We need a hydrogen fuel cell hexacopter for our line and pipeline inspection crews. Battery machines send them back to the van too often. We build and mend our own field equipment, so plan for about ten a year, with the main units coming apart with ordinary hand tools. It carries 0.5 kg of camera or gas sensor on our usual pattern, four M3 screws on a 30.5 mm square, fed by a four-pin M8 connector at 25 V and up to 1 A.

I want at least 40 minutes of hover on one fill with that payload aboard. Our filling station delivers 300 bar. Plan on a 1 kW fuel cell and a 25 V supply on board, like the rest of our kit. Take-off mass stays under 10 kg, because one person lifts it out of the van. Full thrust should be at least 1.5 times the loaded weight, for gusts. If the gas or the cell gives up, the pilot needs 90 seconds of power to get down.

It travels ready to fly, propellers on, between racks 1.65 m apart and under a shelf at 700 mm. Crews land on rough grass, so keep everything except the landing gear at least 200 mm off the ground. It should survive touching down at 1 m/s, including when it's drifting a little sideways. We fly in dry weather only, 5 to 35 °C. On the ground, anyone standing next to it must be able to stop the motors, cut the power and shut off the gas by hand.

The designer's answer:

**What 40 minutes asks for**

I size everything for 8.3 kg: about 7.5 kg empty, plus leads, gas and payload. Each rotor then carries 8.3 × 9.81 / 6 = 13.6 N in hover.

Hover power decides whether 1 kW is enough. A 468 mm propeller sweeps 0.172 m², so 13.6 N needs 77 W ideally. With a figure of merit of 0.65 and a drive efficiency of 0.8 that becomes 148 W, or 888 W for six. Fans and electronics add just under 2 A and the payload 1 A, so the 25 V bus gives 38 A.

**Propellers and span**

Smaller propellers would shrink the aircraft, but 380 mm ones need 888 × 468 / 380 = 1,094 W for lift alone, more than the supply has. At the full 1.65 m, 529 mm propellers would save about 100 W, but they would leave no room for hands between the racks. With motors on a 500 mm radius, the span is 1,468 mm, which leaves 91 mm each side and 32 mm between neighbouring tips. It fits unfolded, so there are no hinges in the arms.

**Gas above, fuel cell below**

The stack gives 26 A in loaded hover. Its 62 cells use 62 × 26 / (2 × 96,485) × 2.016 × 60 = 1.01 g of hydrogen a minute. The bought cylinder holds 2.47 L, about 50 g at 300 bar, so about 49 minutes. A 2 L cylinder would last 40 minutes, with nothing left for purging.

Hung under the fuel cell, the cylinder and its bands would take 116 mm of the 231 mm ground clearance. The legs would have to grow by 85 mm, and they are already the slender part. I put it on top, where leaking gas rises away from the electronics. The price is 1.3 kg lying 105 mm above the propellers.

Two milled 6061 saddles on four posts hold it, with bands closed by M4 screws. The lugs shut metal to metal, so the 3 mm sponge liners are squeezed to about 2 mm, whatever the screw torque.

**Stack, converter and battery**

The stack swings from 59 V open to 38.5 V at 27 A. A lithium battery can't follow that swing on a shared bus, so a half-brick converter holds 25 V and up to 40 A. A six-cell, 1.8 Ah battery joins the bus through two 30 A fuses and an ideal diode. It starts the stack and covers peaks. It has no cut-off of its own, since that could stop the motors in flight. Instead, a monitor on the distribution board reads all six cells through the balance lead, and stops recharging while any of them is above 4.25 V or below 3.0 V.

In loaded hover the cells lose (62 × 1.25 − 38.5) V × 26 A, about 1,010 W, as heat. The open channels have 0.74 m² of wall. Two ducted fans moving 58 L/s should carry off 33 W/K, so the cells run 31 K above the air. The air enters through the cover that holds the electronics and cools them first.

**Rotor drives**

Each propeller sits directly on an outrunner. Hover takes 0.29 N m at 3,850 rpm; full speed takes 0.50 N m at 5,100 rpm. At 0.032 N m/A the motor gives 0.40 N m continuously and 0.70 N m at 22 A. Thrust grows with speed squared: (5,100 / 3,850)² = 1.75 times the weight, or 24 N a rotor.

A bought stator is bonded onto a turned 6061 base, and the magnet ring into a steel ring under a turned 6061 bell. Two 695 bearings sit in one bore with a spacer between their outer rings. A wave washer preloads them with 13 N/mm × 0.6 mm = 8 N. The shaft slides in, so nothing is pressed through the balls.

**Arms, hub and legs**

The arms are 25 × 23 mm carbon tubes. Hard landing loads them more than flight does. I estimate 141 N on the worst foot at 1 m/s. The foot stands at radius 515 and the root clamp ends at 125, so the root sees 141 × 0.39 = 55 N m. With a section modulus of 435 mm³ that is 126 MPa, and more at the index hole.

Two hub plates of 1.52 mm 7075 lie 30 mm apart with the clamps between them. The leg plates are also 30 mm apart at the tube, so one clamp half serves all 48 places. An estimate with carbon laminate came to 6.7 kg empty. Aluminium sheet explains about 0.4 kg of the difference, but the 1.9 mm leg plates can be bent on a brake, 2.2° at each of two bends, to close from 30 mm at the tube to 12 mm at the foot.

Legs on the hub would spare the tubes but crowd the fuel cell, its fans and the battery's way out. On the arms they give a wide stance and leave the middle open.

**Making ten a year**

Nothing justifies a mould. Flat pieces are laser cut, clamps and mounts milled, and posts and motor parts turned. The dome, ducts, covers and controller boxes are sintered from PA12, which allows thin curved shells with their bosses built in. Cylinder, regulator, cells, valves, tubes, propellers and connectors are bought.

**Leads and hose**

Each tube carries two supply wires and a throttle lead to a speed controller under its motor. Rubber sleeves guard the tube's mouths. A 6 mm hose brings hydrogen at 0.5 bar from the regulator to the inlet valve. The autopilot's deck stands on four silicone balls of 0.4 N/mm; under 89 g that gives 21 Hz, well below the rotors' 64 to 85 Hz. The compass stands on a mast, about 150 mm from the power feeds.

**Assembly and service**

Motors, legs and arms are built first, then the fuel cell module. The hub goes together upside down: upper plate, bolts, half the clamps, arms, the other clamps, lower plate, nuts. Spring pins set each root and leg. The module hangs on four posts, then come deck, dome, saddles and cylinder. The battery slides in sideways and the propellers go on last.

For service, four screws free the bands. With cylinder and saddles off and its own six screws out, the dome lifts away, and once the deck is out the unplugged distribution board comes up through the upper plate.

**Check against the brief**

- Payload of 0.5 kg, its screw pattern and connector: met, by four M3 nuts on a 30.5 mm square and a four-pin M8 socket. Only about 50 mm is free under the pad's inner edge, so a deeper payload must step outward. The hydrogen hose passes about 130 mm below the plate, in the view of a camera that looks straight down, and must be rerouted.
- 25 V, 1 A for the payload: met in hover, behind a 2 A fuse. On the battery alone it gets about 22 V; whether your payloads run on that is still open.
- 40 minutes: about 49 by calculation; to be tested.
- 1 kW: 25 V × 40 A by rating; to be tested. Hover takes 38 A, and nearly 40 A in the thinner air of a 35 °C day, so almost nothing is left.
- 300 bar filling: met by the ratings of the bought parts: cylinder 300 bar, regulator and fill nipple 350, sensor 400.
- Under 10 kg: 8.3 kg estimated; to be weighed.
- Thrust of 1.5 times the weight: 1.75 calculated; to be tested.
- 90 seconds without the stack: 960 W takes 43 A at the battery's 22.2 V, and 80% of 1.8 Ah then lasts 2 minutes; to be tested.
- Width and height: met, 1,468 of 1,650 mm and 620 of 700 mm.
- 200 mm off the ground: met, 231 mm under the intake grille's screws.
- Landing at 1 m/s: missed when drifting. I estimate that a leg bows at 146 N straight down, barely above the 141 N load, but at 111 N with its foot dragged outward. At 0.7 m/s the load is 104 N, too near 111 N for an estimate to show that it holds, so that has to be tested. The leg plates need thicker sheet, worked out for a dragged foot at 1 m/s, since stiffer legs also land harder. The same drag bends the arm's root beyond 126 MPa, so the stress at its index hole must be worked out too, and a tube tested.
- 5 to 35 °C, dry: cells at about 66 °C on the hottest day; to be tested. Starting and the battery's 90 seconds need a trial at 5 °C. The open intakes rule out rain.
- Making it safe by hand: missed while the propellers turn. A button stops the motors, shuts the inlet valve and disconnects the stack; two plugs kill the bus; a quarter-turn valve shuts the cylinder. But all of these lie inside the ring of propellers, so the pilot must stop the motors by radio first. The button must move to the end of a tail boom beyond the propeller tips; with the motors stopped, plugs and valve are safe to reach.
- Hand tools: met for the main units, with hex keys, a small screwdriver and a 5.5 mm spanner. Bearings and stators are bonded, so a worn motor is changed whole.

Other weak spots: with one rotor out and its opposite idling, four motors need 0.43 N m, above their continuous 0.40, so the pilot must land soon. There is no hydrogen detector, only vent slots and open floors. Each fan draws from its own half of the stack, so a hydrogen sensor behind each must shut the inlet valve, and the van needs a detector of its own. The two on board must trip well below 0.35%, because the fans' 58 L/s thin even the stack's whole 12 L a minute to that. With no cut-off, a long emergency can run the battery flat; it then won't recharge and must be changed. The stack's end plates bow by nearly as much as their gaskets are squeezed, so the plates must be made stiffer, and the pressure across the cells needs testing.

The model that follows doesn't have the thicker legs, the boom, the hydrogen sensors, the stiffer end plates or the rerouted hose yet, and all five hold up its release. The boom must not shake at the rotors' 64 to 85 Hz, and the sensors have to be tried in the stack's damp exhaust. At 35 °C the 0.3 A left under the 40 A limit lifts only about 50 g more, and leg plates of 2.3 mm alone would add 0.4 / 1.9 × 620 g = 130 g, so other parts must first lose as much as the changes add.

design.py (build123d, millimetres) builds the pieces and their assembly, and ends with product, the parts list, where each made piece names the folder of its shop programs. Its other words: bodies: what moves as one, the first standing still; joins: how the copies of a body hold; joints: a tree, each at 0 in the pose drawn; holds_by: the pair that keeps a setting, or hand, or load; stops: copies that meet at the end of a range; cables: drawn only; order: each copy with the way it comes from, and how far; show: about six seconds of the product at work; yearly: how many are made in a year; spec: the ratings, loads, sizes and flows of such a product; drives: what moves each axis; tools: tool points with their payload; balances: it walks, flies, swims or balances. Part 1 of 3:

FILE: design.py
"""Hydrogen fuel cell hexacopter: six direct-drive rotors, a 300 bar cylinder on top, a 1 kW stack below."""

from math import asin, atan2, cos, degrees, hypot, pi, radians, sin, tan

from build123d import *


# ---- Layout. An arm's x points outward from the hub, at the height of its tube. The keel's x runs along the cylinder to its valve.
ARMS = 6
ARM_STEP = 360 / ARMS
ARM_Z = 410
MOTOR_R = 500
KEEL_ANGLE = 60
NOSE_ARMS = 2  # arms 1 and 2 carry the orange mounts
BLADE_ANGLES = (91, 27, 145, 99, 32, 148)
M2_CLEAR, M25_CLEAR, M3_CLOSE, M3_CLEAR, M4_CLEAR = 2.4, 2.8, 3.2, 3.4, 4.5
PITCH = {2: 0.4, 2.5: 0.45, 3: 0.5, 4: 0.7, 5: 0.8}
THIN, THICK = 1.52, 1.9
WALL, LIGHT_WALL = 1.6, 1.2  # printed shells
BOARD_T, BOARD_HOLE, BOARD_PILOT = 1.6, 2.4, 1.8  # for the 2.2 tapping screws
WIRE_HOLES = {16: 2.15, 12: 3.75}  # plated holes of the boards, by AWG

# ---- Arm tube and its clamps
TUBE_D, TUBE_BORE = 25, 23
TUBE_START, TUBE_LENGTH = 66, 400
PIN_D, PIN_LENGTH, PIN_HOLE = 2, 5, 2.1  # a spring pin in a clamp's crown sets the station and roll of each root and leg
LEAD_SLOT, LEAD_ANGLE = (9, 4.5), 44  # the throttle lead leaves the tube in the mount's left window
GUARD_BORE, GUARD_LENGTH = 20.5, 8  # rubber in both mouths keeps the leads off the carbon
CLAMP_SPAN, CLAMP_HALF, CLAMP_T = 40, 15, 6
CLAMP_GAP = 0.5
CLAMP_BOLTS = 34
ROOT_CLAMPS = (72, 122)

# ---- Hub
HUB_R, HUB_LOBE, HUB_STRIP = 130, 24, 28
HUB_TOP, HUB_BOTTOM = ARM_Z + CLAMP_HALF + THIN, ARM_Z - CLAMP_HALF - THIN
BETWEEN = (30, 150, 210, 330)  # the four gaps between arms that flank the keel
HANGER_R, HANGER_D, HANGER_LENGTH = 72, 7.938, 54  # 5/16 inch bar
HANGER_THREAD = (3, 8)  # size and depth
BUTTON_AT = (0, 114)  # under the tail, across the hub from the payload
PAYLOAD_AT, PAYLOAD_PAD, PAYLOAD_PITCH, CLINCH_HOLE = (0, -110), 44, 30.5, 4.2  # the 30.5 square of M3 that gimbals and sensors have
PAYLOAD_SOCKET_AT, PAYLOAD_SOCKET_HOLE = (0, -73), 10.2  # M8 circular connector
RISER_Y, RISER_D = 55, 14  # a grommet for the leads that come up from the module
PDB_R, PDB_HOLE_R, PDB_STANDOFF = 48, 43, 8
PDB_ARM_R, PDB_THROTTLE = 40, (41.5, 12)  # each arm's two sockets, in the arm's axes
PDB_FEED = (10, -26)  # two sockets under the board, the battery's at -x and the stack's at +x, their plus pins outward
PDB_SOCKETS = {"autopilot": (0, 26), "payload": (0, -34), "module": (2, -41.5)}
PLUG_SLOT = (67, 22)  # reach and width of the openings over the arms' plugs
DAMPER_R, DAMPER_D, DAMPER_H, DAMPER_NECK = 57.5, 14, 10, 7
DECK = (116, 90)
AUTOPILOT = (50, 82, 16)
RADIO, RADIO_AT = (28, 40, 11), (-42, 0)
RECEIVER, RECEIVER_AT = (20, 36, 9), (42, 0)
GNSS_D, GNSS_H, GNSS_Y = 44, 13, 82
MAST_H, MAST_FOOT, MAST_TOP, MAST_SCREW_R = 76, 26, 16, 10  # it lifts the compass 150 from the feeds, and the antenna up beside the cylinder

# ---- Power connectors
XT30, XT30_PITCH, XT30_HOLE = (10.2, 5.2), 5, 1.9  # plus is the square side, at -y
XT30_BODY, XT30_NOSE, XT30_BACK = (4, 8.5), 14.1, 20  # from the socket's pins, toward its plug
XT60, XT60_PITCH, XT60_HOLE, XT60_SCREWS = (20, 16, 8.2), 7.2, 4.5, 24  # plus is the square side, at +y
XT60_PLUG, XT60_UPRIGHT = 22, 16  # how far the plug stands out, and the socket that stands on a board

# ---- Dome
DOME_R, DOME_Z = 155, 406
DOME_NOTCH, KEEL_NOTCH, KEEL_NOTCH_TOP = 29, 38, 482
DOME_SCREW_R, DOME_BOSS_D = 143, 9

# ---- Cylinder and cradle
TANK_D, TANK_Z, TANK_WALL = 106, 562, 5
TANK_BASE, TANK_SHOULDER, TANK_MOUTH = -231, 99, 172
NECK_D, NECK_THREAD, NECK_DEPTH = 30, 18, 18
BAND_X, BAND_W = 80, 18
BAND_RI, BAND_RO = 55, 58
BAND_SCREW_Y, BAND_LUG_Y, BAND_LUG_T = 63.5, 69.5, 8
BAND_FILLET, WITNESS_D = 2.5, 2
LINER_W, LINER_T, LINER_ANGLE = 17, 3, 174
LINER_SLOT = (9, 11)  # the saddle's screws come out through the liner
POST_Y, POST_D, POST_LENGTH, POST_CHAMFER = 22, 9.525, 74, 0.4  # 3/8 inch bar
POST_THREAD = (4, 10.5)  # size and depth
SADDLE_FOOT = TANK_Z - HUB_TOP - POST_LENGTH
SADDLE_FOOT_Y, SADDLE_SEAT, SADDLE_RECESS = 29, 3.5, 8

# ---- Regulator: places along the cylinder from its mouth, and angles about it from the keel's y
SENSOR_PORT, FILL_PORT, VALVE_PORT, OUTLET_PORT = (17.5, -18), (27, 30), (25, 195), (34, 262)
REGULATOR_D, REGULATOR_LENGTH = 38, 64
PORT_FACE = 20
SENSOR_SEAL, FILL_SEAL = (10.7, 16, 1.5), (8.7, 14, 1)  # bonded seals M10 and M8: bore, outside, thickness
PORT_SEAL, PORT_GROOVE = (5, 1), (1.3, 0.8)  # O-ring of the 0.5 bar joints, and the width and depth of its groove
JUNCTION, JUNCTION_PORT = (20, 18, 12), (41, 150)

# ---- Leg: u outward and v upward from the middle of its clamps
LEG_R, LEG_PITCH = 392, 41
FOOT_U, FOOT_D, FOOT_T, FOOT_ROUND = 123, 42, 12, 4
FOOT_V = FOOT_D / 2 - ARM_Z
LEG_SPACER, LEG_SPACER_D, LEG_SPACER_CHAMFER = (86, -297), 6, 0.3
LEG_BENDS, LEG_BEND_R = (-45, -275), 8
LEG_INNER, LEG_OUTER = ((-26, -91), (115, -391)), ((31, -86), (131, -388))  # knee and tip of each edge
LEG_CHORD = 8

# ---- Motor mount: x outward from the motor's axis, z from the tube's
SLEEVE_START, SLEEVE_END, SLEEVE_R = -71, -31, 14.8
CAP_END = -34.5
CROWN, FLUTE = 14.5, (4.763, 0.4)  # a shallow flute runs along the crown
LUG_X, LUG_Y, LUG_D, LUG_H = (-61.5, -38.5), 16, 6, 6
WINDOW_X, WINDOW_LENGTH, WINDOW_Y = -50, 15, 6.5
PLATFORM_BOTTOM, PLATFORM_TOP = 4, 13.1
PLATFORM = ((-29, 23.5), (13, 24.5), (30.5, 22))
PLATFORM_OPENING = (-31, 23, 15)  # from, to, half width
PLATE_SCREWS = (53, 37)
TONGUE = (35, 7)  # end and half width: the motor plate carries the phase plug
BOX_SCREW_X, BOX_SCREW_Y = (-18, 12), 19.7
BOX = ((-33.5, 25.5), (14, 25.5), (51, 13.5))
BOX_BOTTOM, BOX_NOSE, BOX_NOSE_TOP = -14, 31, 12
SOCKET_X, SOCKET = 40, (10, 11)
THROTTLE_INLET = (16.5, -9.9)  # y and z in the box's end wall
ESC, ESC_X, ESC_Z = (58, 30, BOARD_T), -1, -7.4
ESC_HOLES = ((-25, -11), (25, 11))
ESC_SUPPLY, ESC_SIGNAL = ((-25.5, 3.5), (-25.5, -3.5)), (-26, 10)
ESC_PHASES = ((25.5, -11), (25.5, -4.5), (25.5, 2))

# ---- Motor: z from its mounting face
MOTOR_Z = PLATFORM_TOP + THICK
MOTOR_D, BASE_H = 56, 6.5
MOTOR_PCD = 25
RING_Z, RING_H, RING_BORE, RING_CHAMFER = 7.2, 11.5, 53.6, 0.2
BELL_TOP, SEAT_D, SEAT_Z = 26, 20, 29
BELL_CEILING, BELL_BORE, BELL_SPIGOT = 23.5, 52, 1.5
BASE_WINDOW = (17.5, 25.5, 44)  # inner and outer radius, angle
LEAD_NOTCH = (9, 4)
STATOR_D, STATOR_BORE, STATOR_Z, STATOR_H, SLOTS = 49.6, 17, 9, 8, 24
MAGNET_BORE, MAGNET_H, POLES = 50.2, 8.5, 28
BEARING_BORE, BEARING_D, BEARING_W, BALL_D = 5, 13, 4, 2  # 695
BEARING_TOP, LIP_T, LIP_BORE = 21.5, 1, 11.4
SPACER_D, SPACER_BORE, SPACER_LENGTH, SPACER_CHAMFER = BEARING_D - 0.1, 11, BEARING_TOP - 2 * BEARING_W, 0.2
SHAFT_SEAT, SHAFT_HEAD, CLIP_GROOVE = 6, (7, 1), (4, 0.75)
BOND = 0.04  # play of a glued seat
PRESS = 0.02
BEARING_SEAT, JOURNAL = BEARING_D + 0.02, BEARING_BORE - 0.014  # the outer rings are bonded and the shaft slides in (f6), so nothing is pressed through the balls
WAVE, WAVE_T, SHIM = (7.6, 5.2, 0.8), 0.15, (10, 5, 0.5)  # outside, bore, height: they preload the bearings with 8 N
WAVE_TURNS, WAVES, WAVE_RISE = 3, 2.5, 0.11  # turns, waves a turn and their fitted height
SHAFT_SHOULDER = BEARING_TOP + WAVE[2] + SHIM[2]

# ---- Propeller: radius, leading edge, trailing edge, thickness, pitch angle
BLADE = ((1, 9.6, 9.6, 5, 0), (13, 9.9, 9.9, 5, 0), (25, 10.5, 10.5, 4.8, 4), (37, 12.5, 13, 4.6, 13), (50, 14.5, 18, 4.4, 18), (68, 16.8, 24.5, 4.2, 18),
         (90, 18, 26.5, 3.9, 15), (112, 18, 24.5, 3.5, 12), (134, 18, 21, 3.2, 10), (156, 18, 17, 2.8, 9), (178, 18, 13, 2.4, 8),
         (200, 17, 8.5, 2, 7), (214, 15.5, 6.5, 1.7, 6.5), (224, 12, 5, 1.4, 6), (231, 6, 4, 1.1, 6), (234, 0, 3.2, 0.6, 6))
PROP_HUB_D, PROP_HUB_T, PROP_PILOT, PROP_SCREWS = 21, 5.5, 4, 12
PROP_CAP_D, PROP_CAP_T, PROP_CAP_BORE, PROP_CAP_CHAMFER = 20, 2, 4.1, 0.5

# ---- Fuel cell module: from the middle of the stack, with the keel's axes
MODULE_X, MODULE_Z = -38, 285
CELLS, CELL = 62, (64, 96)
BIPOLAR_T, MEMBRANE_T, COLLECTOR_T, GASKET_T = 2.3, 0.36, 0.46, 1
FIELD, FIELD_DEPTH = (59, 76), 0.6  # 45 cm2 a cell
CHANNEL, CHANNEL_PITCH, CHANNELS = (4.6, 1.5), 5, 15
THERMISTOR, THERMISTOR_X = (16, 4, 1.2), -22  # at the hot end of the middle channel
STACK_HALF = ((CELLS + 1) * BIPOLAR_T + CELLS * MEMBRANE_T) / 2
GASKET_SQUEEZE = 0.2  # the gasket is drawn free
END_INNER = STACK_HALF + COLLECTOR_T + GASKET_T - GASKET_SQUEEZE
END_W, END_T = 64, 10
END_POCKET, END_POCKET_V, END_POCKET_DEPTH = (50, 24), 14, 6
TIE_RODS, TIE_HOLE, TIE_RECESS = (26, 84), 4.2, (9.5, 5)
TIE_LENGTH = 192
MANIFOLD_V, MANIFOLD_D, GAS_PORT_V = 40, 5, 31
SKIN_SCREW_X, SKIN_SCREW_Y = 22, END_INNER + END_T / 2
TAB_AT = (40, 8)  # a collector's solder hole
SKIN_T, HOUSING_Y = 2, 96
SKIN_SLOT = M3_CLEAR + 1.5  # takes up the scatter of the stack's length
HOUSING_Z = CELL[1] / 2 + SKIN_T
FAN_Y, DUCT_D, DUCT_MOUTH, SHROUD_FRAME, SHROUD_ROUND = 45, 78, -75, -42, 2
DUCT = ((SHROUD_FRAME + 1, 48, 47.4, 49, 7), (-47, 47.3, 45.2, 46, 4.4), (-54, 46.2, 42.2, 42.4, 2.8), (-62, 45.3, 39.8, 39.8, 2.1),
        (-69, FAN_Y, DUCT_D / 2, DUCT_D / 2, 2), (DUCT_MOUTH, FAN_Y, DUCT_D / 2, DUCT_D / 2, 2))  # x, middle, half width, half height, fullness
SPIDER_X, SPIDER_T = -44, 3
FAN_SCREWS = ((8, 0), (-8, 0), (0, 9.5), (0, -9.5))  # 16 x 19 motor base
FAN_MOTOR_H, FAN_HUB_T, FAN_D = 16, 6, 72
COVER_Y, COVER_END = 99, 104
COVER_WALL = COVER_END - WALL
HATCH_X, HATCH, GRILLE, GRILLE_SCREWS = 70, (58, 176), (68, 194), (56, 186)  # every lead is plugged through the cover's floor
GRILLE_RIB = (HATCH[0] - 2.6, HATCH[1] - 14, 4.5)  # pitch, length and height of two ribs that stiffen it and centre it in the hatch
SOLENOID_D, SOLENOID_LENGTH, SOLENOID_PORT = 12, 34, 7
SOLENOID_FLANGE, SOLENOID_SCREWS, SOLENOID_THREAD = (9, 22, 2), 17, 5
CONTROLLER, CONTROLLER_AT, BOSS_H = (84, 56, BOARD_T), (-48, 0), 6  # y and z on the cover's end wall
CONTROLLER_HOLES = (76, 48)
CONTROLLER_PADS = {"supply": (-26, 23), "sensor": (-6, 23), "link": (8, 23), "fan supply": (-28, -21.5), "fans": (-17.5, -23), "converter": (-7.5, -23), "switch": (3.5, -23),
                   "stack": (14.5, -23), "purge": (23.5, -23), "inlet": (31, -23)}
SWITCH, SWITCH_AT, SWITCH_HOLES = (70, 40, BOARD_T), (37, -12), (62, 32)
SWITCH_INPUT, SWITCH_OUTPUT, SWITCH_SIGNAL = (19, -8), ((14, 10), (23, 9)), (-20, -15)
CONVERTER, CONVERTER_AT, CONVERTER_SCREWS = (61, 57.9, 12.7), (71, 36), (50.8, 48.3)  # half brick, under the cover's roof
CONVERTER_PINS = {"in": ((-17, -24), (-7, -24)), "control": (5, -24), "out": ((1, 24), (9, 24))}
SINK_BASE, SINK_POST = 2.5, 20
FIN, FIN_PITCH, FINS = (0.4, 19), 2.4, 17  # 390 cm2 in 2.7 L/s of outside air: 1.5 W/K, so the converter's 40 W lift it by 27 K
FAN_DRIVER, FAN_DRIVER_AT = (20, 30, 6), (85, -12)
SIGNAL_OUTLET, POWER_OUTLET = (70, -50), (79, 85)  # in the cover's roof
FAN_LEAD_Y, FAN_LEAD_NOTCH = 72, (14, 7)
TRAY_Z = HUB_BOTTOM - HANGER_LENGTH - THIN - MODULE_Z
BATTERY, BATTERY_X = (106, 40, 35), 0  # it slides out sideways between the hanger posts
STRAP_W, STRAP_T, PAD_T, PAD_LENGTH = 20, 1.2, 1.2, 100
STOP_X, STOP_D, STOP_H, CUSHION_D = 60, 8, 10, 16  # a post in a foam sleeve at each end takes packs of 104 to 110
POWER_SOCKETS = (((-109, 0), 180), ((86, -4), 90))  # place and heading on the tray, the battery's and the stack's
BALANCE, BALANCE_AT = (20, 7, 10), (-84, 12)  # on the tray, for the battery's balance lead

UP = (Align.CENTER, Align.CENTER, Align.MIN)
DOWN = (Align.CENTER, Align.CENTER, Align.MAX)
CUT = Mode.SUBTRACT


def polar(radius, angle):
    return radius * cos(radians(angle)), radius * sin(radians(angle))


def turned(point, angle):
    return polar(hypot(*point), degrees(atan2(point[1], point[0])) + angle)


def both_sides(half):
    """A closed outline from its half above the x axis."""
    half = [p for p in half if p[1]]
    return [*[(x, -y) for x, y in half], *half[::-1]]


def corners(width, height):
    return [(i * width / 2, j * height / 2) for i in (-1, 1) for j in (-1, 1)]


def rounded_polygon(points, radius):
    with BuildSketch(mode=Mode.PRIVATE) as shape:
        Polygon(*points, align=None)
        fillet(shape.vertices(), radius)
    return shape.sketch


def tapped_hole(size, depth):
    """A blind thread downward from z = 0, drilled three pitches deeper."""
    with BuildPart(mode=Mode.PRIVATE) as hole:
        Cylinder(size / 2, depth, align=DOWN)
        Cylinder((size - PITCH[size]) / 2, depth + 3 * PITCH[size], align=DOWN)
    return hole.part


def half_section(points):
    """The face that is revolved about z, from (radius, z) points."""
    with BuildSketch(Plane.XZ, mode=Mode.PRIVATE) as section:
        Polygon(*points, align=None)
    return section.sketch


# ======== Hub
def hub_outline(ears):
    points = []
    for k in range(ARMS):
        points += [turned((HUB_R, side * HUB_LOBE), k * ARM_STEP) for side in (-1, 1)]
        if ears:
            ear = ((HUB_R - 4, -15), (DOME_SCREW_R + 5.5, -5.5), (DOME_SCREW_R + 5.5, 5.5), (HUB_R - 4, 15))
            points += [turned(p, (k + 0.5) * ARM_STEP) for p in ear]
    return rounded_polygon(points, 4)


def hub_window(start, end):
    """An opening between two arms, its sides parallel to them."""
    half = lambda r: (r - 2 * HUB_STRIP) * tan(radians(ARM_STEP / 2))
    return rounded_polygon(both_sides([(start, half(start)), (end, half(end))]), 3)


ROOT_BOLTS = [turned((r, side * CLAMP_BOLTS / 2), k * ARM_STEP) for k in range(ARMS) for r in ROOT_CLAMPS for side in (-1, 1)]
HANGERS = [polar(HANGER_R, a) for a in BETWEEN]
PDB_HOLES = [polar(PDB_HOLE_R, a) for a in BETWEEN]
DAMPERS = [polar(DAMPER_R, a) for a in BETWEEN]
DOME_SCREWS = [polar(DOME_SCREW_R, (k + 0.5) * ARM_STEP) for k in range(ARMS)]
POSTS = corners(2 * BAND_X, 2 * POST_Y)
PAYLOAD_HOLES = [(PAYLOAD_AT[0] + x, PAYLOAD_AT[1] + y) for x, y in corners(PAYLOAD_PITCH, PAYLOAD_PITCH)]
MAST_SCREWS = [polar(MAST_SCREW_R, angle) for angle in (30, 150, 270)]
PDB_FEEDS = [(side * PDB_FEED[0], PDB_FEED[1]) for side in (-1, 1)]


def make_lower_plate():
    with BuildPart() as plate:
        with BuildSketch():
            add(hub_outline(ears=False))
            with Locations(PAYLOAD_AT):
                RectangleRounded(PAYLOAD_PAD, PAYLOAD_PAD, 4)
            with PolarLocations(sum(ROOT_CLAMPS) / 2, ARMS):
                RectangleRounded(34, 38, 6, mode=CUT)
            with Locations(*[Rot(0, 0, angle) for angle in BETWEEN]):
                add(hub_window(81, 105), mode=CUT)
            with Locations(Rot(0, 0, 90)):
                add(hub_window(66, 105), mode=CUT)  # a driver reaches the mast's screws through it
            Circle(27, mode=CUT)
            with Locations((0, PDB_FEED[1] + 3)):
                RectangleRounded(2 * PDB_FEED[0] + XT60[1] + 8, 22, 4, mode=CUT)  # the two feed sockets stand through it
            for place, diameter in (((0, -RISER_Y), RISER_D), (PAYLOAD_SOCKET_AT, PAYLOAD_SOCKET_HOLE), (BUTTON_AT, 8.3)):
                with Locations(place):
                    Circle(diameter / 2, mode=CUT)
            with Locations(*ROOT_BOLTS, *HANGERS, *PDB_HOLES):
                Circle(M3_CLEAR / 2, mode=CUT)
            with Locations(*PAYLOAD_HOLES):
                Circle(CLINCH_HOLE / 2, mode=CUT)
        extrude(amount=THIN)
    return plate.part


def make_upper_plate():
    with BuildPart() as plate:
        with BuildSketch():
            add(hub_outline(ears=True))
            with PolarLocations(sum(ROOT_CLAMPS) / 2 + 2, ARMS):
                RectangleRounded(30, 26, 6, mode=CUT)
            with Locations(*[Rot(0, 0, angle) for angle in (*BETWEEN, 270)]):
                add(hub_window(66, 112), mode=CUT)
            with Locations(Rot(0, 0, 90)):
                add(hub_window(100, 112), mode=CUT)
            Circle(PDB_R + 2, mode=CUT)  # the distribution board, unplugged, lifts out through it
            with PolarLocations(PLUG_SLOT[0] / 2, ARMS):
                RectangleRounded(*PLUG_SLOT, 4, mode=CUT)
            with Locations(*ROOT_BOLTS, *DOME_SCREWS):
                Circle(M3_CLEAR / 2, mode=CUT)
            with Locations(*DAMPERS):
                Circle(DAMPER_NECK / 2, mode=CUT)
            with Locations(*POSTS):
                Circle(M4_CLEAR / 2, mode=CUT)
            with Locations(*[(x, GNSS_Y + y) for x, y in MAST_SCREWS]):
                Circle(BOARD_HOLE / 2, mode=CUT)
        extrude(amount=THIN)
    return plate.part


def make_clamp_half():
    """The tube runs along x; the half lies above it."""
    with BuildPart() as clamp:
        with BuildSketch(Plane.YZ):
            with Locations((0, CLAMP_GAP / 2)):
                Rectangle(CLAMP_SPAN, CLAMP_HALF - CLAMP_GAP / 2, align=(Align.CENTER, Align.MIN))
            Circle(TUBE_D / 2, mode=CUT)
        extrude(amount=CLAMP_T / 2, both=True)
        fillet(clamp.edges().filter_by(Axis.Z), 2)
        with GridLocations(0, CLAMP_BOLTS, 1, 2):
            Cylinder(M3_CLOSE / 2, 2 * CLAMP_HALF, align=UP, mode=CUT)
        Cylinder(PIN_D / 2, CLAMP_HALF, align=UP, mode=CUT)
    return clamp.part


def make_tube():
    with BuildPart() as tube:
        with BuildSketch(Plane.YZ.offset(TUBE_START)):
            Circle(TUBE_D / 2)
            Circle(TUBE_BORE / 2, mode=CUT)
        extrude(amount=TUBE_LENGTH)
        for x, roll, diameter in ((ROOT_CLAMPS[1], 0, PIN_HOLE), (LEG_R + LEG_PITCH / 2, -90, PIN_HOLE), (MOTOR_R + WINDOW_X, 180, 2.2)):
            with Locations(Pos(x, 0) * Rot(roll, 0, 0)):
                Cylinder(diameter / 2, TUBE_D, align=UP, mode=CUT)  # index holes
        with BuildSketch(Plane(Pos(MOTOR_R + WINDOW_X - 1, 0) * Rot(LEAD_ANGLE - 90, 0, 0))):
            SlotOverall(*LEAD_SLOT)
        extrude(amount=TUBE_D, mode=CUT)
    return tube.part


def post(diameter, length, thread, depth):
    with BuildPart() as rod:
        Cylinder(diameter / 2, length, align=UP)
        chamfer(rod.edges(), POST_CHAMFER)
        with Locations(Rot(180, 0, 0), Pos(0, 0, length)):
            add(tapped_hole(thread, depth), mode=CUT)
    return rod.part


def make_cradle_post():
    return post(POST_D, POST_LENGTH, *POST_THREAD)


def make_hanger_post():
    return post(HANGER_D, HANGER_LENGTH, *HANGER_THREAD)


def make_distribution_board():
    with BuildPart() as board:
        with BuildSketch():
            Circle(PDB_R)
            with Locations(*PDB_HOLES):
                Circle(M3_CLOSE / 2, mode=CUT)
            with Locations(*PDB_FEEDS):
                with GridLocations(XT60_PITCH, 0, 2, 1):
                    Circle(XT60_HOLE / 2, mode=CUT)
            with PolarLocations(PDB_ARM_R, ARMS):
                with GridLocations(0, XT30_PITCH, 1, 2):
                    Circle(XT30_HOLE / 2, mode=CUT)
        extrude(amount=BOARD_T)
    return board.part


def make_deck():
    with BuildPart() as deck:
        with BuildSketch():
            x, y = DECK[0] / 2, DECK[1] / 2
            add(rounded_polygon(both_sides([(-x, 36), (-AUTOPILOT[0] / 2, y), (AUTOPILOT[0] / 2, y), (x, 36)]), 6))
            RectangleRounded(34, 68, 6, mode=CUT)
            with Locations(RADIO_AT, RECEIVER_AT):
                RectangleRounded(16, 24, 5, mode=CUT)
            with Locations(*DAMPERS):
                Circle(DAMPER_NECK / 2, mode=CUT)
        extrude(amount=THIN)
    return deck.part


def make_mast():
    with BuildPart() as mast:
        Cone(MAST_FOOT / 2, MAST_TOP / 2, MAST_H, align=UP)
        with Locations((0, 0, MAST_H)):
            Cylinder(GNSS_D / 2 - 6, WALL, align=DOWN)
        Cone(MAST_FOOT / 2 - LIGHT_WALL, MAST_TOP / 2 - LIGHT_WALL, MAST_H, align=UP, mode=CUT)
        with Locations(*MAST_SCREWS):
            Cylinder(2.7, 8, align=UP)
            Cylinder(BOARD_PILOT / 2, 6, align=UP, mode=CUT)
    return mast.part


def make_dome():
    """Origin at the middle of its rim."""
    trough, along = TANK_D / 2 + 2, Plane.YZ.shift_origin((0, 0, TANK_Z - DOME_Z))
    with BuildPart(mode=Mode.PRIVATE) as room:
        Sphere(DOME_R - LIGHT_WALL)
        with Locations(along):
            Cylinder(trough + LIGHT_WALL, 3 * DOME_R, mode=CUT)
        with Locations(*[(x, y, HUB_TOP - DOME_Z) for x, y in DOME_SCREWS]):
            Cylinder(DOME_BOSS_D / 2, DOME_R, align=UP, mode=CUT)
    with BuildPart() as dome:
        Sphere(DOME_R, arc_size1=0, align=None, rotation=(0, 0, 15))
        with Locations(along):
            Cylinder(trough, 3 * DOME_R, mode=CUT)
        add(room.part, mode=CUT)
        for k in range(ARMS):
            width, top = (KEEL_NOTCH, KEEL_NOTCH_TOP) if k % 3 == 0 else (DOME_NOTCH, ARM_Z + DOME_NOTCH / 2)
            with BuildSketch(Plane.YZ.rotated((0, 0, k * ARM_STEP)).offset(DOME_R - 40)):
                SlotOverall(2 * (top - DOME_Z), width, rotation=90)
            extrude(amount=45, mode=CUT)
        for side in (-1, 1):  # the saddles stand through the trough
            with BuildSketch(along.offset(side * BAND_X)):
                Circle(BAND_RO + 2)
                Rectangle(2 * SADDLE_FOOT_Y + 3, 2 * SADDLE_FOOT + 4)
            extrude(amount=BAND_W / 2 + 1.5, both=True, mode=CUT)
        with Locations(*[(x, y, HUB_TOP - DOME_Z) for x, y in DOME_SCREWS]):
            Cylinder(2, 7, align=UP, mode=CUT)  # M3 heat-set inserts
        with BuildSketch(Plane.XZ):
            with Locations(*[(x, DOME_R - 18.5) for x in (-18, 0, 18)]):
                SlotOverall(12, 3)
        extrude(amount=trough - 0.5, both=True, mode=CUT)  # hydrogen can't collect under the two crests
    return dome.part


# ======== Cylinder and cradle. The cylinder's axis is x.
def half_ring(foot):
    """The outline of a band, about the cylinder's axis; with a foot, of a saddle upside down."""
    with BuildSketch(mode=Mode.PRIVATE) as ring:
        Circle(BAND_RO)
        Rectangle(2 * BAND_LUG_Y, 2 * BAND_LUG_T)
        if foot:
            Rectangle(2 * SADDLE_FOOT_Y, 2 * SADDLE_FOOT)
        fillet([v for v in ring.vertices() if abs(hypot(v.X, v.Y) - BAND_RO) < 0.01 and abs(v.Y) > 1], BAND_FILLET)
        Circle(BAND_RI, mode=CUT)
        Rectangle(3 * BAND_LUG_Y, 2 * BAND_LUG_Y, align=(Align.CENTER, Align.MIN), mode=Mode.INTERSECT)
    return ring.sketch


def make_band():
    with BuildPart() as band:
        extrude(Plane.YZ * half_ring(foot=False), amount=BAND_W / 2, both=True)
        with GridLocations(0, 2 * BAND_SCREW_Y, 1, 2):
            Cylinder(M4_CLEAR / 2, BAND_RO, align=UP, mode=CUT)
        Cylinder(WITNESS_D / 2, 2 * BAND_RO, align=UP, mode=CUT)  # witness hole at the crown
    return band.part


def make_saddle():
    with BuildPart() as saddle:
        extrude(Plane(origin=(0, 0, 0), x_dir=(0, -1, 0), z_dir=(1, 0, 0)) * half_ring(foot=True), amount=BAND_W / 2, both=True)
        with GridLocations(0, 2 * BAND_SCREW_Y, 1, 2):
            Cylinder(2, BAND_RO, align=DOWN, mode=CUT)  # M4
        with GridLocations(0, 2 * POST_Y, 1, 2):  # screws into the posts
            Cylinder(M4_CLEAR / 2, 2 * SADDLE_FOOT, align=DOWN, mode=CUT)
            Cylinder(SADDLE_RECESS / 2, SADDLE_FOOT - SADDLE_SEAT, align=DOWN, mode=CUT)
    return saddle.part


LINER_SLOT_ANGLES = [LINER_ANGLE / 2 + side * degrees(asin(POST_Y / (BAND_RI - LINER_T / 2))) for side in (-1, 1)]


def make_liner():
    """Firm EPDM sponge, drawn free. With the lugs shut it is squeezed by 1.0 on the full cylinder and 0.8 on the empty one, which it still holds with 500 N."""
    with BuildPart() as liner:
        with BuildSketch(Plane.XY):
            with Locations((0, BAND_RI - LINER_T / 2)):
                Rectangle(LINER_W, LINER_T)
        revolve(axis=Axis.X, revolution_arc=LINER_ANGLE)
        with BuildSketch(*[Plane(Rot(angle - 90, 0, 0)) for angle in LINER_SLOT_ANGLES]):
            SlotOverall(LINER_SLOT[1], LINER_SLOT[0], rotation=90)
        extrude(amount=BAND_RO, mode=CUT)
    return liner.part


def make_tank():
    r, neck = TANK_D / 2, NECK_D / 2
    with BuildPart() as tank:
        for wall, bore, mode in ((0, neck, Mode.ADD), (TANK_WALL, NECK_THREAD / 2, CUT)):
            with BuildSketch() as outline:
                with Locations(((TANK_BASE + r + TANK_SHOULDER) / 2, 0)):
                    SlotCenterToCenter(TANK_SHOULDER - TANK_BASE - r, TANK_D - 2 * wall)
                Rectangle(TANK_MOUTH, 2 * bore, align=(Align.MIN, Align.CENTER))
                fillet([v for v in outline.vertices() if TANK_SHOULDER + 1 < v.X < TANK_MOUTH - 1], 6)
                split(bisect_by=Plane.XZ, keep=Keep.BOTTOM)
            revolve(axis=Axis.X, mode=mode)
    return tank.part


def port(place, radius=0):
    """A plane on the regulator, its z pointing out of a port and its x along the cylinder."""
    along, angle = place
    return Plane(origin=(along, *polar(radius, angle)), x_dir=(1, 0, 0), z_dir=(0, *polar(1, angle)))


def make_regulator():
    """Origin at the cylinder's mouth. Stud M18 x 1.5."""
    r = REGULATOR_D / 2
    with BuildPart() as body:
        with BuildSketch():
            Polygon((-NECK_DEPTH, 0), (-NECK_DEPTH, 8), (1 - NECK_DEPTH, 9), (0, 9), (0, 17.5), (2.5, 17.5), (2.5, 23), (3.5, 24), (7.5, 24),
                    (8.5, 23), (8.5, r), (44, r), (46, 16), (REGULATOR_LENGTH - 3, 16), (REGULATOR_LENGTH, 13), (REGULATOR_LENGTH, 0), align=None)
        revolve(axis=Axis.X)
        with BuildSketch():
            with Locations((0, 10.25)):
                Rectangle(3, 2.5)
        revolve(axis=Axis.X, mode=CUT)  # O-ring groove
        for place, diameter, height in ((SENSOR_PORT, SENSOR_SEAL[1] + 1, PORT_FACE), (FILL_PORT, FILL_SEAL[1] + 1, PORT_FACE), (VALVE_PORT, 14, 27), (OUTLET_PORT, 13, PORT_FACE)):
            with Locations(port(place)):
                Cylinder(diameter / 2, height, align=UP)
        with Locations(port(JUNCTION_PORT, r - 1.5)):
            Box(JUNCTION[0] + 1, JUNCTION[1], 5, align=UP, mode=CUT)
            Box(JUNCTION[0] + 1, JUNCTION[1] - 6, 5, align=DOWN)
        with Locations(Plane.YZ.offset(-NECK_DEPTH)):  # passages and the room of the two piston stages
            Cylinder(1.5, NECK_DEPTH + 50, align=UP, mode=CUT)
        with Locations(Plane.YZ.offset(44)):
            Cylinder(11, 15, align=UP, mode=CUT)
        for place, thread in ((SENSOR_PORT, 10), (FILL_PORT, 8), (OUTLET_PORT, 5)):
            with Locations(port(place, PORT_FACE)):
                Cylinder(thread / 2, 9, align=DOWN, mode=CUT)
            with BuildSketch(port(place, PORT_FACE - 8)):
                Circle(1.25)
            way = Vector(50 if place == OUTLET_PORT else 12, 0, 0) - port(place, PORT_FACE - 8).origin
            extrude(amount=way.length, dir=way.normalized(), mode=CUT)
        with Locations(port(VALVE_PORT, -5)):
            Cylinder(4, 32, align=UP, mode=CUT)
        with BuildSketch(port(VALVE_PORT, 27)):
            Polygon((-1.5, -1.5), (9, -1.5), (9, 9), (-1.5, 9), align=None)
        extrude(amount=-3, mode=CUT)  # the valve's peg swings between these two faces
    return body.part


def make_gas_valve():
    """The plug and its handle, drawn open; z from the regulator's axis."""
    with BuildPart() as plug:
        with Locations((0, 0, -4.9)):
            Cylinder(3.95, 32.4, align=UP)
        with Locations((0, 0, 27.5)):
            Cylinder(5.5, 6, align=UP)
        with BuildSketch(Plane.XY.offset(33.5)):
            SlotOverall(16, 6, rotation=90)
        extrude(amount=13)
        fillet(plug.faces().sort_by(Axis.Z)[-1].edges(), 2)
        with Locations((3, 0, 24.3)):
            Box(3.8, 3, 2.4, align=(Align.MIN, Align.CENTER, Align.MIN))
        Cylinder(1.5, 10, rotation=(0, 90, 0), mode=CUT)
    return plug.part


SENSOR_LENGTH, PORT_STUD = 65, 9


def make_pressure_sensor():
    shoulder = SENSOR_SEAL[1] / 2 + 0.25
    with BuildPart() as sensor:
        revolve(half_section([(0, -PORT_STUD), (5, -PORT_STUD), (5, 0), (shoulder, 0), (shoulder, 5), (7.5, 5), (7.5, 23), (8, 24), (8, 42), (6.5, 43), (6.5, 53),
                              (3.5, SENSOR_LENGTH), (0, SENSOR_LENGTH)]))
        with BuildSketch(Plane.XY.offset(4)):
            RegularPolygon(8.5, 6, major_radius=False)
        extrude(amount=6)
    return sensor.part


def make_fill_coupling():
    shoulder = FILL_SEAL[1] / 2 + 0.25
    with BuildPart() as coupling:
        revolve(half_section([(0, -PORT_STUD), (4, -PORT_STUD), (4, 0), (shoulder, 0), (shoulder, 1.5), (6, 1.5), (6, 12), (8.5, 12), (9.5, 13), (9.5, 19), (8, 20.5), (0, 20.5)]))
        with BuildSketch(Plane.XY.offset(1)):
            RegularPolygon(6.5, 6, major_radius=False)
        extrude(amount=4)
    return coupling.part


def seal_web(seal):
    """The radius at which a bonded seal's rubber meets its steel."""
    bore, outside, _ = seal
    return (bore + 0.36 * (outside - bore)) / 2


def make_seal_ring(seal):
    return make_ring(seal[1], 2 * seal_web(seal), seal[2])


def make_seal_lip(seal):
    """Drawn free: it is squeezed until steel meets steel."""
    r, web, t = seal[0] / 2, seal_web(seal) - 0.01, seal[2]
    lower = [(r, 0.3 * t), (r + 0.25 * (web - r), -0.15 * t), (r + 0.5 * (web - r), -0.15 * t), (web, 0)]
    with BuildPart() as lip:
        revolve(half_section([*lower, *[(x, t - z) for x, z in lower[::-1]]]))
    return lip.part


def port_groove():
    return make_ring(PORT_SEAL[0] + 2 * PORT_GROOVE[0], PORT_SEAL[0], PORT_GROOVE[1])


FITTING_H = 19


def make_hose_fitting():
    """M5 push-in fitting for a 6 mm hose."""
    with BuildPart() as fitting:
        revolve(half_section([(1.25, -4), (2.5, -4), (2.5, 0), (5.9, 0), (5.9, 16), (5.3, 16.5), (4, 16.5), (4, 17.6), (5, 17.6), (5, FITTING_H),
                              (3.1, FITTING_H), (3.1, 2), (1.25, 2)]))
        with BuildSketch():
            RegularPolygon(6, 6, major_radius=False)
            Circle(4, mode=CUT)
        extrude(amount=4)
        add(port_groove(), mode=CUT)
    return fitting.part


# ======== Leg. Its x is u and its z is v.
def leg_edge(edge, v, inset=0):
    (u0, v0), (u1, v1) = edge
    return u0 + (u1 - u0) * (v - v0) / (v1 - v0) + inset, v


def leg_lattice():
    inner = lambda v: leg_edge(LEG_INNER, v, LEG_CHORD + 0.5)
    outer = lambda v: leg_edge(LEG_OUTER, v, -LEG_CHORD)
    u, v = LEG_PITCH / 2 + 5, CLAMP_BOLTS / 2 + 5
    outline = [(-u, v), LEG_INNER[0], LEG_INNER[1], (FOOT_U - 1, FOOT_V - 8), (FOOT_U + 6, FOOT_V - 6), LEG_OUTER[1], LEG_OUTER[0], (30, -24), (u, -10), (u, v)]
    windows = [[(-18, -24), (18, -84), (-18, -82)], [(-5, -24), (22.5, -24), (23.5, -73)],
               [inner(-90), inner(-130), outer(-196), outer(-92)], [inner(-145), inner(-293), outer(-291), outer(-210)],
               [inner(-303), inner(-365), outer(-364), outer(-301)]]
    with BuildSketch(mode=Mode.PRIVATE) as lattice:
        add(rounded_polygon(outline, 4.5))
        with Locations((0, v + 15)):
            Circle(21.5, mode=CUT)
        for window in windows:
            add(rounded_polygon(window, 1.5), mode=CUT)
        for middle, way in ((37, 270), (-37, 90)):
            with BuildLine(mode=Mode.PRIVATE) as bow:
                CenterArc((0, middle), 29, way - 28, 56)
            SlotArc(bow.edges()[0], 4, mode=CUT)
        with Locations((0, -17)):
            SlotOverall(12, 4, mode=CUT)
        with Locations(*corners(LEG_PITCH, CLAMP_BOLTS), LEG_SPACER, (FOOT_U, FOOT_V)):
            Circle(M3_CLEAR / 2, mode=CUT)
    return lattice.sketch


LEG_JOGGLE = degrees(atan2(CLAMP_HALF - FOOT_T / 2, LEG_BENDS[0] - LEG_BENDS[1]))


def make_left_leg():
    with BuildPart() as leg:
        with BuildSketch(Plane.YZ):
            face = [(CLAMP_HALF, 30), (CLAMP_HALF, LEG_BENDS[0]), (FOOT_T / 2, LEG_BENDS[1]), (FOOT_T / 2, -ARM_Z)]
            Polygon(*face, *[(y + THICK, z) for y, z in face[::-1]], align=None)
        extrude(amount=2 * FOOT_U, both=True)
        extrude(Plane.XZ * leg_lattice(), amount=2 * CLAMP_HALF, both=True, mode=Mode.INTERSECT)
    return leg.part


def make_right_leg():
    with BuildPart() as leg:
        add(mirror(make_left_leg(), Plane.XZ, mode=Mode.PRIVATE))
    return leg.part


def make_leg_spacer():
    with BuildPart() as spacer:
        Cylinder(LEG_SPACER_D / 2, FOOT_T, align=UP)
        chamfer(spacer.edges(), LEG_SPACER_CHAMFER)
        Cylinder(M3_CLOSE / 2, FOOT_T, align=UP, mode=CUT)
    return spacer.part


def make_foot():
    with BuildPart() as foot:
        Cylinder(FOOT_D / 2, FOOT_T, align=UP)
        fillet(foot.edges().filter_by(GeomType.CIRCLE), FOOT_ROUND)
        Cylinder(M3_CLOSE / 2, FOOT_T, align=UP, mode=CUT)
    return foot.part


# ======== Motor mount
LUGS = [(x, side * LUG_Y) for x in LUG_X for side in (-1, 1)]
BOX_SCREWS = [(x, side * BOX_SCREW_Y) for x in BOX_SCREW_X for side in (-1, 1)]
MOTOR_SCREWS = [polar(MOTOR_PCD / 2, 45 + 90 * k) for k in range(4)]


def sleeve_plan(platform):
    """The plan of a sleeve half with its four lugs, and of the platform if it carries one."""
    with BuildSketch(mode=Mode.PRIVATE) as plan:
        with Locations((SLEEVE_START, 0)):
            Rectangle(CAP_END - SLEEVE_START, 2 * SLEEVE_R, align=(Align.MIN, Align.CENTER))
        with Locations(*[Pos(x, y) * Rot(0, 0, -90 if y > 0 else 90) for x, y in LUGS]):
            Circle(LUG_D / 2)
        with Locations((LUG_X[1], 0)):
            Rectangle(CAP_END - LUG_X[1], 2 * LUG_Y + LUG_D, align=(Align.MIN, Align.CENTER))
        if platform:
            add(platform_plan())
            fillet([v for v in plan.vertices() if abs(v.X - CAP_END) < 0.01], 2.5)
        roots = [v for v in plan.vertices() if abs(abs(v.Y) - SLEEVE_R) < 0.01 and v.X > SLEEVE_START + 1]
        fillet(roots, 2.5)  # the cutter's radius
    return plan.sketch


def platform_plan():
    with BuildSketch(mode=Mode.PRIVATE) as plan:
        Polygon(*both_sides([(CAP_END, LUG_Y + LUG_D / 2), *PLATFORM]), align=None)
        fillet([v for v in plan.vertices() if v.X > CAP_END + 0.1], 3.5)
    return plan.sketch


def platform_opening():
    start, end, half = PLATFORM_OPENING
    return rounded_polygon(both_sides([(start, half), (end, half)]), 2.5)


def sleeve_back(end):
    with BuildPart(mode=Mode.PRIVATE) as back:
        with BuildSketch(Plane.YZ.offset(SLEEVE_START)):
            Circle(SLEEVE_R)
            with Locations((0, LUG_H)):
                Rectangle(3 * SLEEVE_R, CROWN - LUG_H, align=(Align.CENTER, Align.MIN), mode=Mode.INTERSECT)
        extrude(amount=end - SLEEVE_START)
    return back.part


def sleeve_windows():
    with BuildSketch(mode=Mode.PRIVATE) as windows:
        with Locations((WINDOW_X, WINDOW_Y + 6), (WINDOW_X, -WINDOW_Y - 6)):
            RectangleRounded(WINDOW_LENGTH, 12, 2.5)
    return windows.sketch


def make_mount():
    with BuildPart() as mount:
        extrude(Pos(0, 0, CLAMP_GAP / 2) * sleeve_plan(platform=True), amount=PLATFORM_TOP - CLAMP_GAP / 2)
        with Locations((CAP_END, 0, LUG_H)):
            Box(80, 60, 10, align=(Align.MAX, Align.CENTER, Align.MIN), mode=CUT)
        add(sleeve_back(SLEEVE_END))
        with Locations((CAP_END, 0, PLATFORM_BOTTOM)):
            Box(80, 60, 10, align=(Align.MIN, Align.CENTER, Align.MAX), mode=CUT)  # the controller box lies here
        extrude(platform_opening(), amount=PLATFORM_TOP, mode=CUT)
        with Locations(Plane.YZ.offset(SLEEVE_START)):
            Cylinder(TUBE_D / 2, SLEEVE_END - SLEEVE_START + 1, align=UP, mode=CUT)
        extrude(Pos(0, 0, LUG_H) * sleeve_windows(), amount=SLEEVE_R, mode=CUT)
        with Locations((SLEEVE_START, 0, CROWN)):
            Box(SLEEVE_END - SLEEVE_START, *FLUTE, align=(Align.MIN, Align.CENTER, Align.MAX), mode=CUT)
        with Locations(*LUGS):
            Cylinder(M25_CLEAR / 2, LUG_H, align=UP, mode=CUT)
        with Locations(*BOX_SCREWS):
            Cylinder(2.5 / 2, PLATFORM_TOP, align=UP, mode=CUT)  # M2.5
        with Locations(*corners(*PLATE_SCREWS)):
            Cylinder(3 / 2, PLATFORM_TOP, align=UP, mode=CUT)  # M3
    return mount.part


def make_mount_cap():
    """Drawn crown up; it hangs under the tube."""
    with BuildPart() as cap:
        extrude(Pos(0, 0, CLAMP_GAP / 2) * sleeve_plan(platform=False), amount=LUG_H - CLAMP_GAP / 2)
        add(sleeve_back(CAP_END))
        with Locations(Plane.YZ.offset(SLEEVE_START)):
            Cylinder(TUBE_D / 2, CAP_END - SLEEVE_START, align=UP, mode=CUT)
        with Locations(*LUGS):
            Cylinder(2.5 / 2, LUG_H, align=UP, mode=CUT)  # M2.5
        with Locations((WINDOW_X, 0)):
            Cylinder(2 / 2, SLEEVE_R, align=UP, mode=CUT)  # M2 index screw
    return cap.part


def make_motor_plate():
    x, y = PLATE_SCREWS[0] / 2 + 4, PLATE_SCREWS[1] / 2 + 4
    with BuildPart() as plate:
        with BuildSketch():
            add(rounded_polygon(both_sides([(-x, y), (x, y), (x, 13), TONGUE]), 3.5))
            Circle(LIP_BORE / 2, mode=CUT)  # keeps the lower bearing in
            with Locations((20, 0), (-20, 0)):
                RectangleRounded(10, 20, 3, mode=CUT)  # air for the windings
            with Locations(*MOTOR_SCREWS, *corners(*PLATE_SCREWS)):
                Circle(M3_CLEAR / 2, mode=CUT)
        extrude(amount=THICK)
    return plate.part


def make_controller_box():
    floor = BOX_BOTTOM + WALL
    with BuildPart() as box:
        with BuildSketch(Plane.XY.offset(BOX_BOTTOM)) as plan:
            add(rounded_polygon(both_sides(BOX), 2.5))
        extrude(amount=BOX_NOSE_TOP - BOX_BOTTOM)
        with BuildSketch(Plane.XY.offset(floor)):
            add(plan.sketch_local)
            offset(amount=-WALL)
        extrude(amount=BOX_NOSE_TOP - WALL - floor, mode=CUT)
        with Locations((BOX_NOSE, 0, PLATFORM_BOTTOM)):
            Box(80, 60, 20, align=(Align.MAX, Align.CENTER, Align.MIN), mode=CUT)
        with Locations((BOX_NOSE, 0, PLATFORM_BOTTOM)):
            Box(WALL, 37.5, BOX_NOSE_TOP - PLATFORM_BOTTOM, align=(Align.MIN, Align.CENTER, Align.MIN))
        with Locations(*[(x, y, BOX_BOTTOM) for x, y in BOX_SCREWS]):
            Cylinder(4.4, PLATFORM_BOTTOM - BOX_BOTTOM, align=UP)
            Cylinder(2.6, PLATFORM_BOTTOM - BOX_BOTTOM - 3, align=UP, mode=CUT)
            Cylinder(M25_CLEAR / 2, 30, align=UP, mode=CUT)
        with Locations(*[(ESC_X + x, y, ESC_Z) for x, y in ESC_HOLES]):
            Cylinder(2.7, ESC_Z - floor, align=DOWN)
            Cylinder(BOARD_PILOT / 2, 5.6, align=DOWN, mode=CUT)
        with BuildSketch(Plane.YZ.offset(BOX[0][0])):
            with Locations((0, PLATFORM_BOTTOM)):
                SlotOverall(28, 21, rotation=90)
            with Locations(THROTTLE_INLET):
                SlotOverall(6, 4.4)
        extrude(amount=WALL, mode=CUT)  # the leads come in here
        with Locations((SOCKET_X, 0, BOX_NOSE_TOP)):
            Box(SOCKET[0] + 0.3, SOCKET[1] + 0.3, WALL, align=DOWN, mode=CUT)
        with BuildSketch(Plane.XY.offset(BOX_BOTTOM)):
            with GridLocations(7, 0, 5, 1):
                SlotOverall(22, 2.5, rotation=90)
        extrude(amount=WALL, mode=CUT)  # air and drain slots
    return box.part


def make_speed_controller():
    with BuildPart() as board:
        with BuildSketch():
            RectangleRounded(*ESC[:2], 2)
            with Locations(*ESC_HOLES):
                Circle(BOARD_HOLE / 2, mode=CUT)
            with Locations(*ESC_SUPPLY, *ESC_PHASES):
                Circle(WIRE_HOLES[16] / 2, mode=CUT)
        extrude(amount=ESC[2])
    return board.part


PHASE_PINS = [(-2, y) for y in (-3.5, 0, 3.5)]


def make_phase_socket():
    """Origin on the nose of the box."""
    with BuildPart() as socket:
        Box(*SOCKET, 12, align=DOWN)
        with Locations((3.5, 0)):
            Box(4.4, SOCKET[1], 5.5, align=UP)
        with Locations(*[(4, y, 5.5) for y in (-1.8, 1.8)]):
            Box(6, 0.8, 1.6, mode=CUT)
        with Locations(*PHASE_PINS):
            Cylinder(1, 5, align=DOWN, mode=CUT)
    return socket.part


def make_phase_plug():
    """Bonded to the motor plate, so that its short leads never move: the box's socket is pushed onto it from below."""
    with BuildPart() as plug:
        with BuildSketch():
            Polygon(*both_sides([(-11, 7.5), (-5, 6.5), (1.2, 6)]), align=None)
        extrude(amount=7)
        fillet(plug.faces().sort_by(Axis.Z)[-1].edges(), 1.5)
        with Locations((TONGUE[0] + 0.3 - SOCKET_X, 0)):
            Box(10, 20, MOTOR_Z - BOX_NOSE_TOP, align=(Align.MAX, Align.CENTER, Align.MIN), mode=CUT)
        with Locations(*PHASE_PINS):
            Cylinder(1, 4.5, align=DOWN)
    return plug.part

# ======== Motor and propeller
def base_window():
    inner, outer, angle = BASE_WINDOW
    with BuildSketch(mode=Mode.PRIVATE) as window:
        with BuildLine(mode=Mode.PRIVATE) as bow:
            CenterArc((0, 0), (inner + outer) / 2, -angle / 2, angle)
        SlotArc(bow.edges()[0], outer - inner)
    return window.sketch


BASE_SHOULDER_D = 20
BASE_OUTSIDE = [(MOTOR_D / 2 - 0.4, 0), (MOTOR_D / 2, 0.4), (MOTOR_D / 2, BASE_H - 0.4), (MOTOR_D / 2 - 0.4, BASE_H), (BASE_SHOULDER_D / 2, BASE_H),
                (BASE_SHOULDER_D / 2, STATOR_Z), ((STATOR_BORE - BOND) / 2, STATOR_Z), ((STATOR_BORE - BOND) / 2, BEARING_TOP + LIP_T - 0.5),
                ((STATOR_BORE - BOND) / 2 - 0.5, BEARING_TOP + LIP_T)]
BASE_INSIDE = [(BEARING_SEAT / 2 + 0.3, 0), (BEARING_SEAT / 2, 0.3), (BEARING_SEAT / 2, BEARING_TOP), (LIP_BORE / 2, BEARING_TOP), (LIP_BORE / 2, BEARING_TOP + LIP_T)]


def make_motor_base():
    with BuildPart() as base:
        revolve(half_section([*BASE_OUTSIDE, *BASE_INSIDE[::-1]]))
        with BuildSketch():
            with PolarLocations(0, 4):
                add(base_window())
            with Locations(*MOTOR_SCREWS):
                Circle(3 / 2)  # M3 on a 25 circle
        extrude(amount=BASE_H, mode=CUT)
        with Locations((MOTOR_D / 2 - 1, 0)):
            Box(8, *LEAD_NOTCH, align=UP, mode=CUT)
    return base.part


def make_stator():
    with BuildPart() as stator:
        with BuildSketch():
            Circle(STATOR_D / 2)
            Circle(STATOR_BORE / 2, mode=CUT)
        extrude(amount=STATOR_H)
        with BuildSketch(Plane.XY.offset(-1.8)):
            Circle(STATOR_D / 2 - 1.3)
            Circle(15, mode=CUT)
        extrude(amount=STATOR_H + 3.6)  # the coils' end turns
        with PolarLocations(STATOR_D / 2 - 4, SLOTS):
            Box(9, 0.9, 3 * STATOR_H, mode=CUT)
    return stator.part


def make_magnet_ring():
    with BuildPart() as ring:
        with BuildSketch():
            Circle((RING_BORE - BOND) / 2)
            Circle(MAGNET_BORE / 2, mode=CUT)
            with PolarLocations(MAGNET_BORE / 2, POLES):
                Rectangle(2, 0.8, mode=CUT)
        extrude(amount=MAGNET_H)
    return ring.part


def make_flux_ring():
    with BuildPart() as ring:
        revolve(half_section([(RING_BORE / 2 + RING_CHAMFER, 0), (MOTOR_D / 2, 0), (MOTOR_D / 2, RING_H), (RING_BORE / 2 + RING_CHAMFER, RING_H),
                              (RING_BORE / 2, RING_H - RING_CHAMFER), (RING_BORE / 2, RING_CHAMFER)]))
    return ring.part


BELL_SKIRT = RING_Z + RING_H
BELL_OUTSIDE = [((RING_BORE - BOND) / 2, BELL_SKIRT - BELL_SPIGOT), ((RING_BORE - BOND) / 2, BELL_SKIRT), (MOTOR_D / 2, BELL_SKIRT), (MOTOR_D / 2, BELL_TOP - 2.6),
                (MOTOR_D / 2 - 1.6, BELL_TOP - 1), (22, BELL_TOP - 0.7), (21.3, BELL_TOP), (SEAT_D / 2, BELL_TOP), (SEAT_D / 2, SEAT_Z - 0.4), (SEAT_D / 2 - 0.4, SEAT_Z)]
BELL_INSIDE = [(BELL_BORE / 2, BELL_SKIRT - BELL_SPIGOT), (BELL_BORE / 2, BELL_CEILING - 1), (BELL_BORE / 2 - 1, BELL_CEILING), (SHAFT_SEAT / 2, BELL_CEILING),
               (SHAFT_SEAT / 2, SEAT_Z - SHAFT_HEAD[1]), (SHAFT_HEAD[0] / 2 + 0.3, SEAT_Z - SHAFT_HEAD[1]), (SHAFT_HEAD[0] / 2 + 0.3, SEAT_Z)]


def make_bell():
    with BuildPart() as bell:
        revolve(half_section([*BELL_OUTSIDE, *BELL_INSIDE[::-1]]))
        with GridLocations(PROP_SCREWS, 0, 2, 1):
            Cylinder(3 / 2, SEAT_Z, align=UP, mode=CUT)  # M3
    return bell.part


SHAFT_END, SHAFT_TIP = -2.2, SEAT_Z + PROP_HUB_T + PROP_CAP_T
SHAFT_OUTSIDE = [(JOURNAL / 2 - 0.4, SHAFT_END), (JOURNAL / 2, SHAFT_END + 0.4), (JOURNAL / 2, SHAFT_SHOULDER), ((SHAFT_SEAT + PRESS) / 2 - 0.1, SHAFT_SHOULDER),
                 ((SHAFT_SEAT + PRESS) / 2, SHAFT_SHOULDER + 0.4), ((SHAFT_SEAT + PRESS) / 2, SEAT_Z - SHAFT_HEAD[1]), (SHAFT_HEAD[0] / 2, SEAT_Z - SHAFT_HEAD[1]),
                 (SHAFT_HEAD[0] / 2, SEAT_Z - 0.1), (PROP_PILOT / 2 - 0.025, SEAT_Z - 0.1), (PROP_PILOT / 2 - 0.025, SHAFT_TIP - 0.4), (PROP_PILOT / 2 - 0.425, SHAFT_TIP)]


def make_shaft():
    with BuildPart() as shaft:
        revolve(half_section([(0, SHAFT_END), *SHAFT_OUTSIDE, (0, SHAFT_TIP)]))
        with BuildSketch():
            Circle(BEARING_BORE)
            Circle(CLIP_GROOVE[0] / 2, mode=CUT)
        extrude(amount=-CLIP_GROOVE[1], mode=CUT)  # DIN 6799 4
    return shaft.part


def make_bearing_spacer():
    with BuildPart() as spacer:
        Cylinder(SPACER_D / 2, SPACER_LENGTH, align=UP)
        chamfer(spacer.edges(), SPACER_CHAMFER)
        Cylinder(SPACER_BORE / 2, SPACER_LENGTH, align=UP, mode=CUT)
    return spacer.part


def make_inner_ring():
    with BuildPart() as ring:
        Cylinder(3.8, BEARING_W, align=UP)
        Cylinder(BEARING_BORE / 2, BEARING_W, align=UP, mode=CUT)
        with Locations((0, 0, BEARING_W / 2)):
            Torus((BEARING_BORE + BEARING_D) / 4, BALL_D / 2 + 0.05, mode=CUT)
    return ring.part


def make_outer_ring():
    """With its balls and shields."""
    with BuildPart() as ring:
        revolve(half_section([(5.4, 0), (BEARING_D / 2, 0), (BEARING_D / 2, BEARING_W), (5.4, BEARING_W), (5.4, BEARING_W - 0.3), (3.85, BEARING_W - 0.3), (3.85, 0.3), (5.4, 0.3)]))
        with Locations((0, 0, BEARING_W / 2)):
            Torus((BEARING_BORE + BEARING_D) / 4, BALL_D / 2)
    return ring.part


def make_preload_washer():
    """Coiled crest to crest, at its working height; free, it stands 1.4 high."""
    step = (WAVE[2] - WAVE_T - WAVE_RISE) / (WAVE_TURNS - 1)
    level = lambda a: sum(min(max((a / 360 - turn) * WAVES + 0.5, 0), 1) for turn in range(1, WAVE_TURNS))
    height = lambda a: step * level(a) + WAVE_RISE * (1 - cos(radians(WAVES * a))) / 2
    rim = lambda diameter: Edge.make_spline([(*polar(diameter / 2, a), height(a)) for a in range(0, 360 * WAVE_TURNS + 1, 12)])
    with BuildPart() as washer:
        extrude(Face.make_surface_from_curves(rim(WAVE[1]), rim(WAVE[0])), amount=WAVE_T, dir=(0, 0, 1))
    return washer.part


def make_e_clip():
    with BuildPart() as clip:
        with BuildSketch():
            Circle(4.5)
            Circle(CLIP_GROOVE[0] / 2, mode=CUT)
            Polygon((0, -1.7), (2, -1.7), (5, -3), (5, 3), (2, 1.7), (0, 1.7), align=None, mode=CUT)
        extrude(amount=0.7)
    return clip.part


def faired(rows):
    """Twice as many rows, with the corners between them cut off."""
    between = lambda a, b, t: tuple(p + t * (q - p) for p, q in zip(a, b))
    return [rows[0], *[between(a, b, t) for a, b in zip(rows, rows[1:]) for t in (0.25, 0.75)], rows[-1]]


def aerofoil(x, leading, trailing, thickness, angle, height):
    """A blade's section at x, its leading edge toward +y."""
    points, blade = [], min(angle / 6, 1)
    for k in range(16):
        across, up = cos(k * pi / 8), sin(k * pi / 8)
        y = (leading - trailing) / 2 + across * (leading + trailing) / 2
        z = up * thickness / 2 * (1 + 0.5 * blade * across) + 0.25 * blade * thickness * up * up
        points.append((x, y, height + z + y * tan(radians(angle))))
    return Wire([Edge.make_spline(points, periodic=True, parameters=list(range(17)))])


def make_anticlockwise_propeller():
    """Hub: 4 mm pilot, two M3 screws 12 apart."""
    with BuildPart() as prop:
        Cylinder(PROP_HUB_D / 2, PROP_HUB_T, align=UP)
        blade = Solid.make_loft([aerofoil(*row, PROP_HUB_T / 2) for row in faired(BLADE)])
        with PolarLocations(0, 2):
            add(blade)
        Cylinder(PROP_PILOT / 2, PROP_HUB_T, align=UP, mode=CUT)
        with GridLocations(PROP_SCREWS, 0, 2, 1):
            Cylinder(3.1 / 2, PROP_HUB_T, align=UP, mode=CUT)
    return prop.part


def make_clockwise_propeller():
    with BuildPart() as prop:
        add(mirror(make_anticlockwise_propeller(), Plane.XZ, mode=Mode.PRIVATE))
    return prop.part


def make_propeller_cap():
    with BuildPart() as cap:
        Cylinder(PROP_CAP_D / 2, PROP_CAP_T, align=UP)
        chamfer(cap.edges().group_by(Axis.Z)[-1], PROP_CAP_CHAMFER)
        Cylinder(PROP_CAP_BORE / 2, PROP_CAP_T, align=UP, mode=CUT)
        with GridLocations(PROP_SCREWS, 0, 2, 1):
            Cylinder(M3_CLOSE / 2, PROP_CAP_T, align=UP, mode=CUT)
    return cap.part


# ======== Fuel cell. A layer of the stack lies in its own xy, x along the air's way and y vertical.
def cell_outline(width=CELL[0], manifolds=(-1, 1)):
    with BuildSketch(mode=Mode.PRIVATE) as cell:
        Rectangle(width, CELL[1])
        with Locations(*corners(*TIE_RODS)):
            Circle(TIE_HOLE / 2, mode=CUT)
        with Locations(*[(0, side * MANIFOLD_V) for side in manifolds]):
            Circle(MANIFOLD_D / 2, mode=CUT)
    return cell.sketch
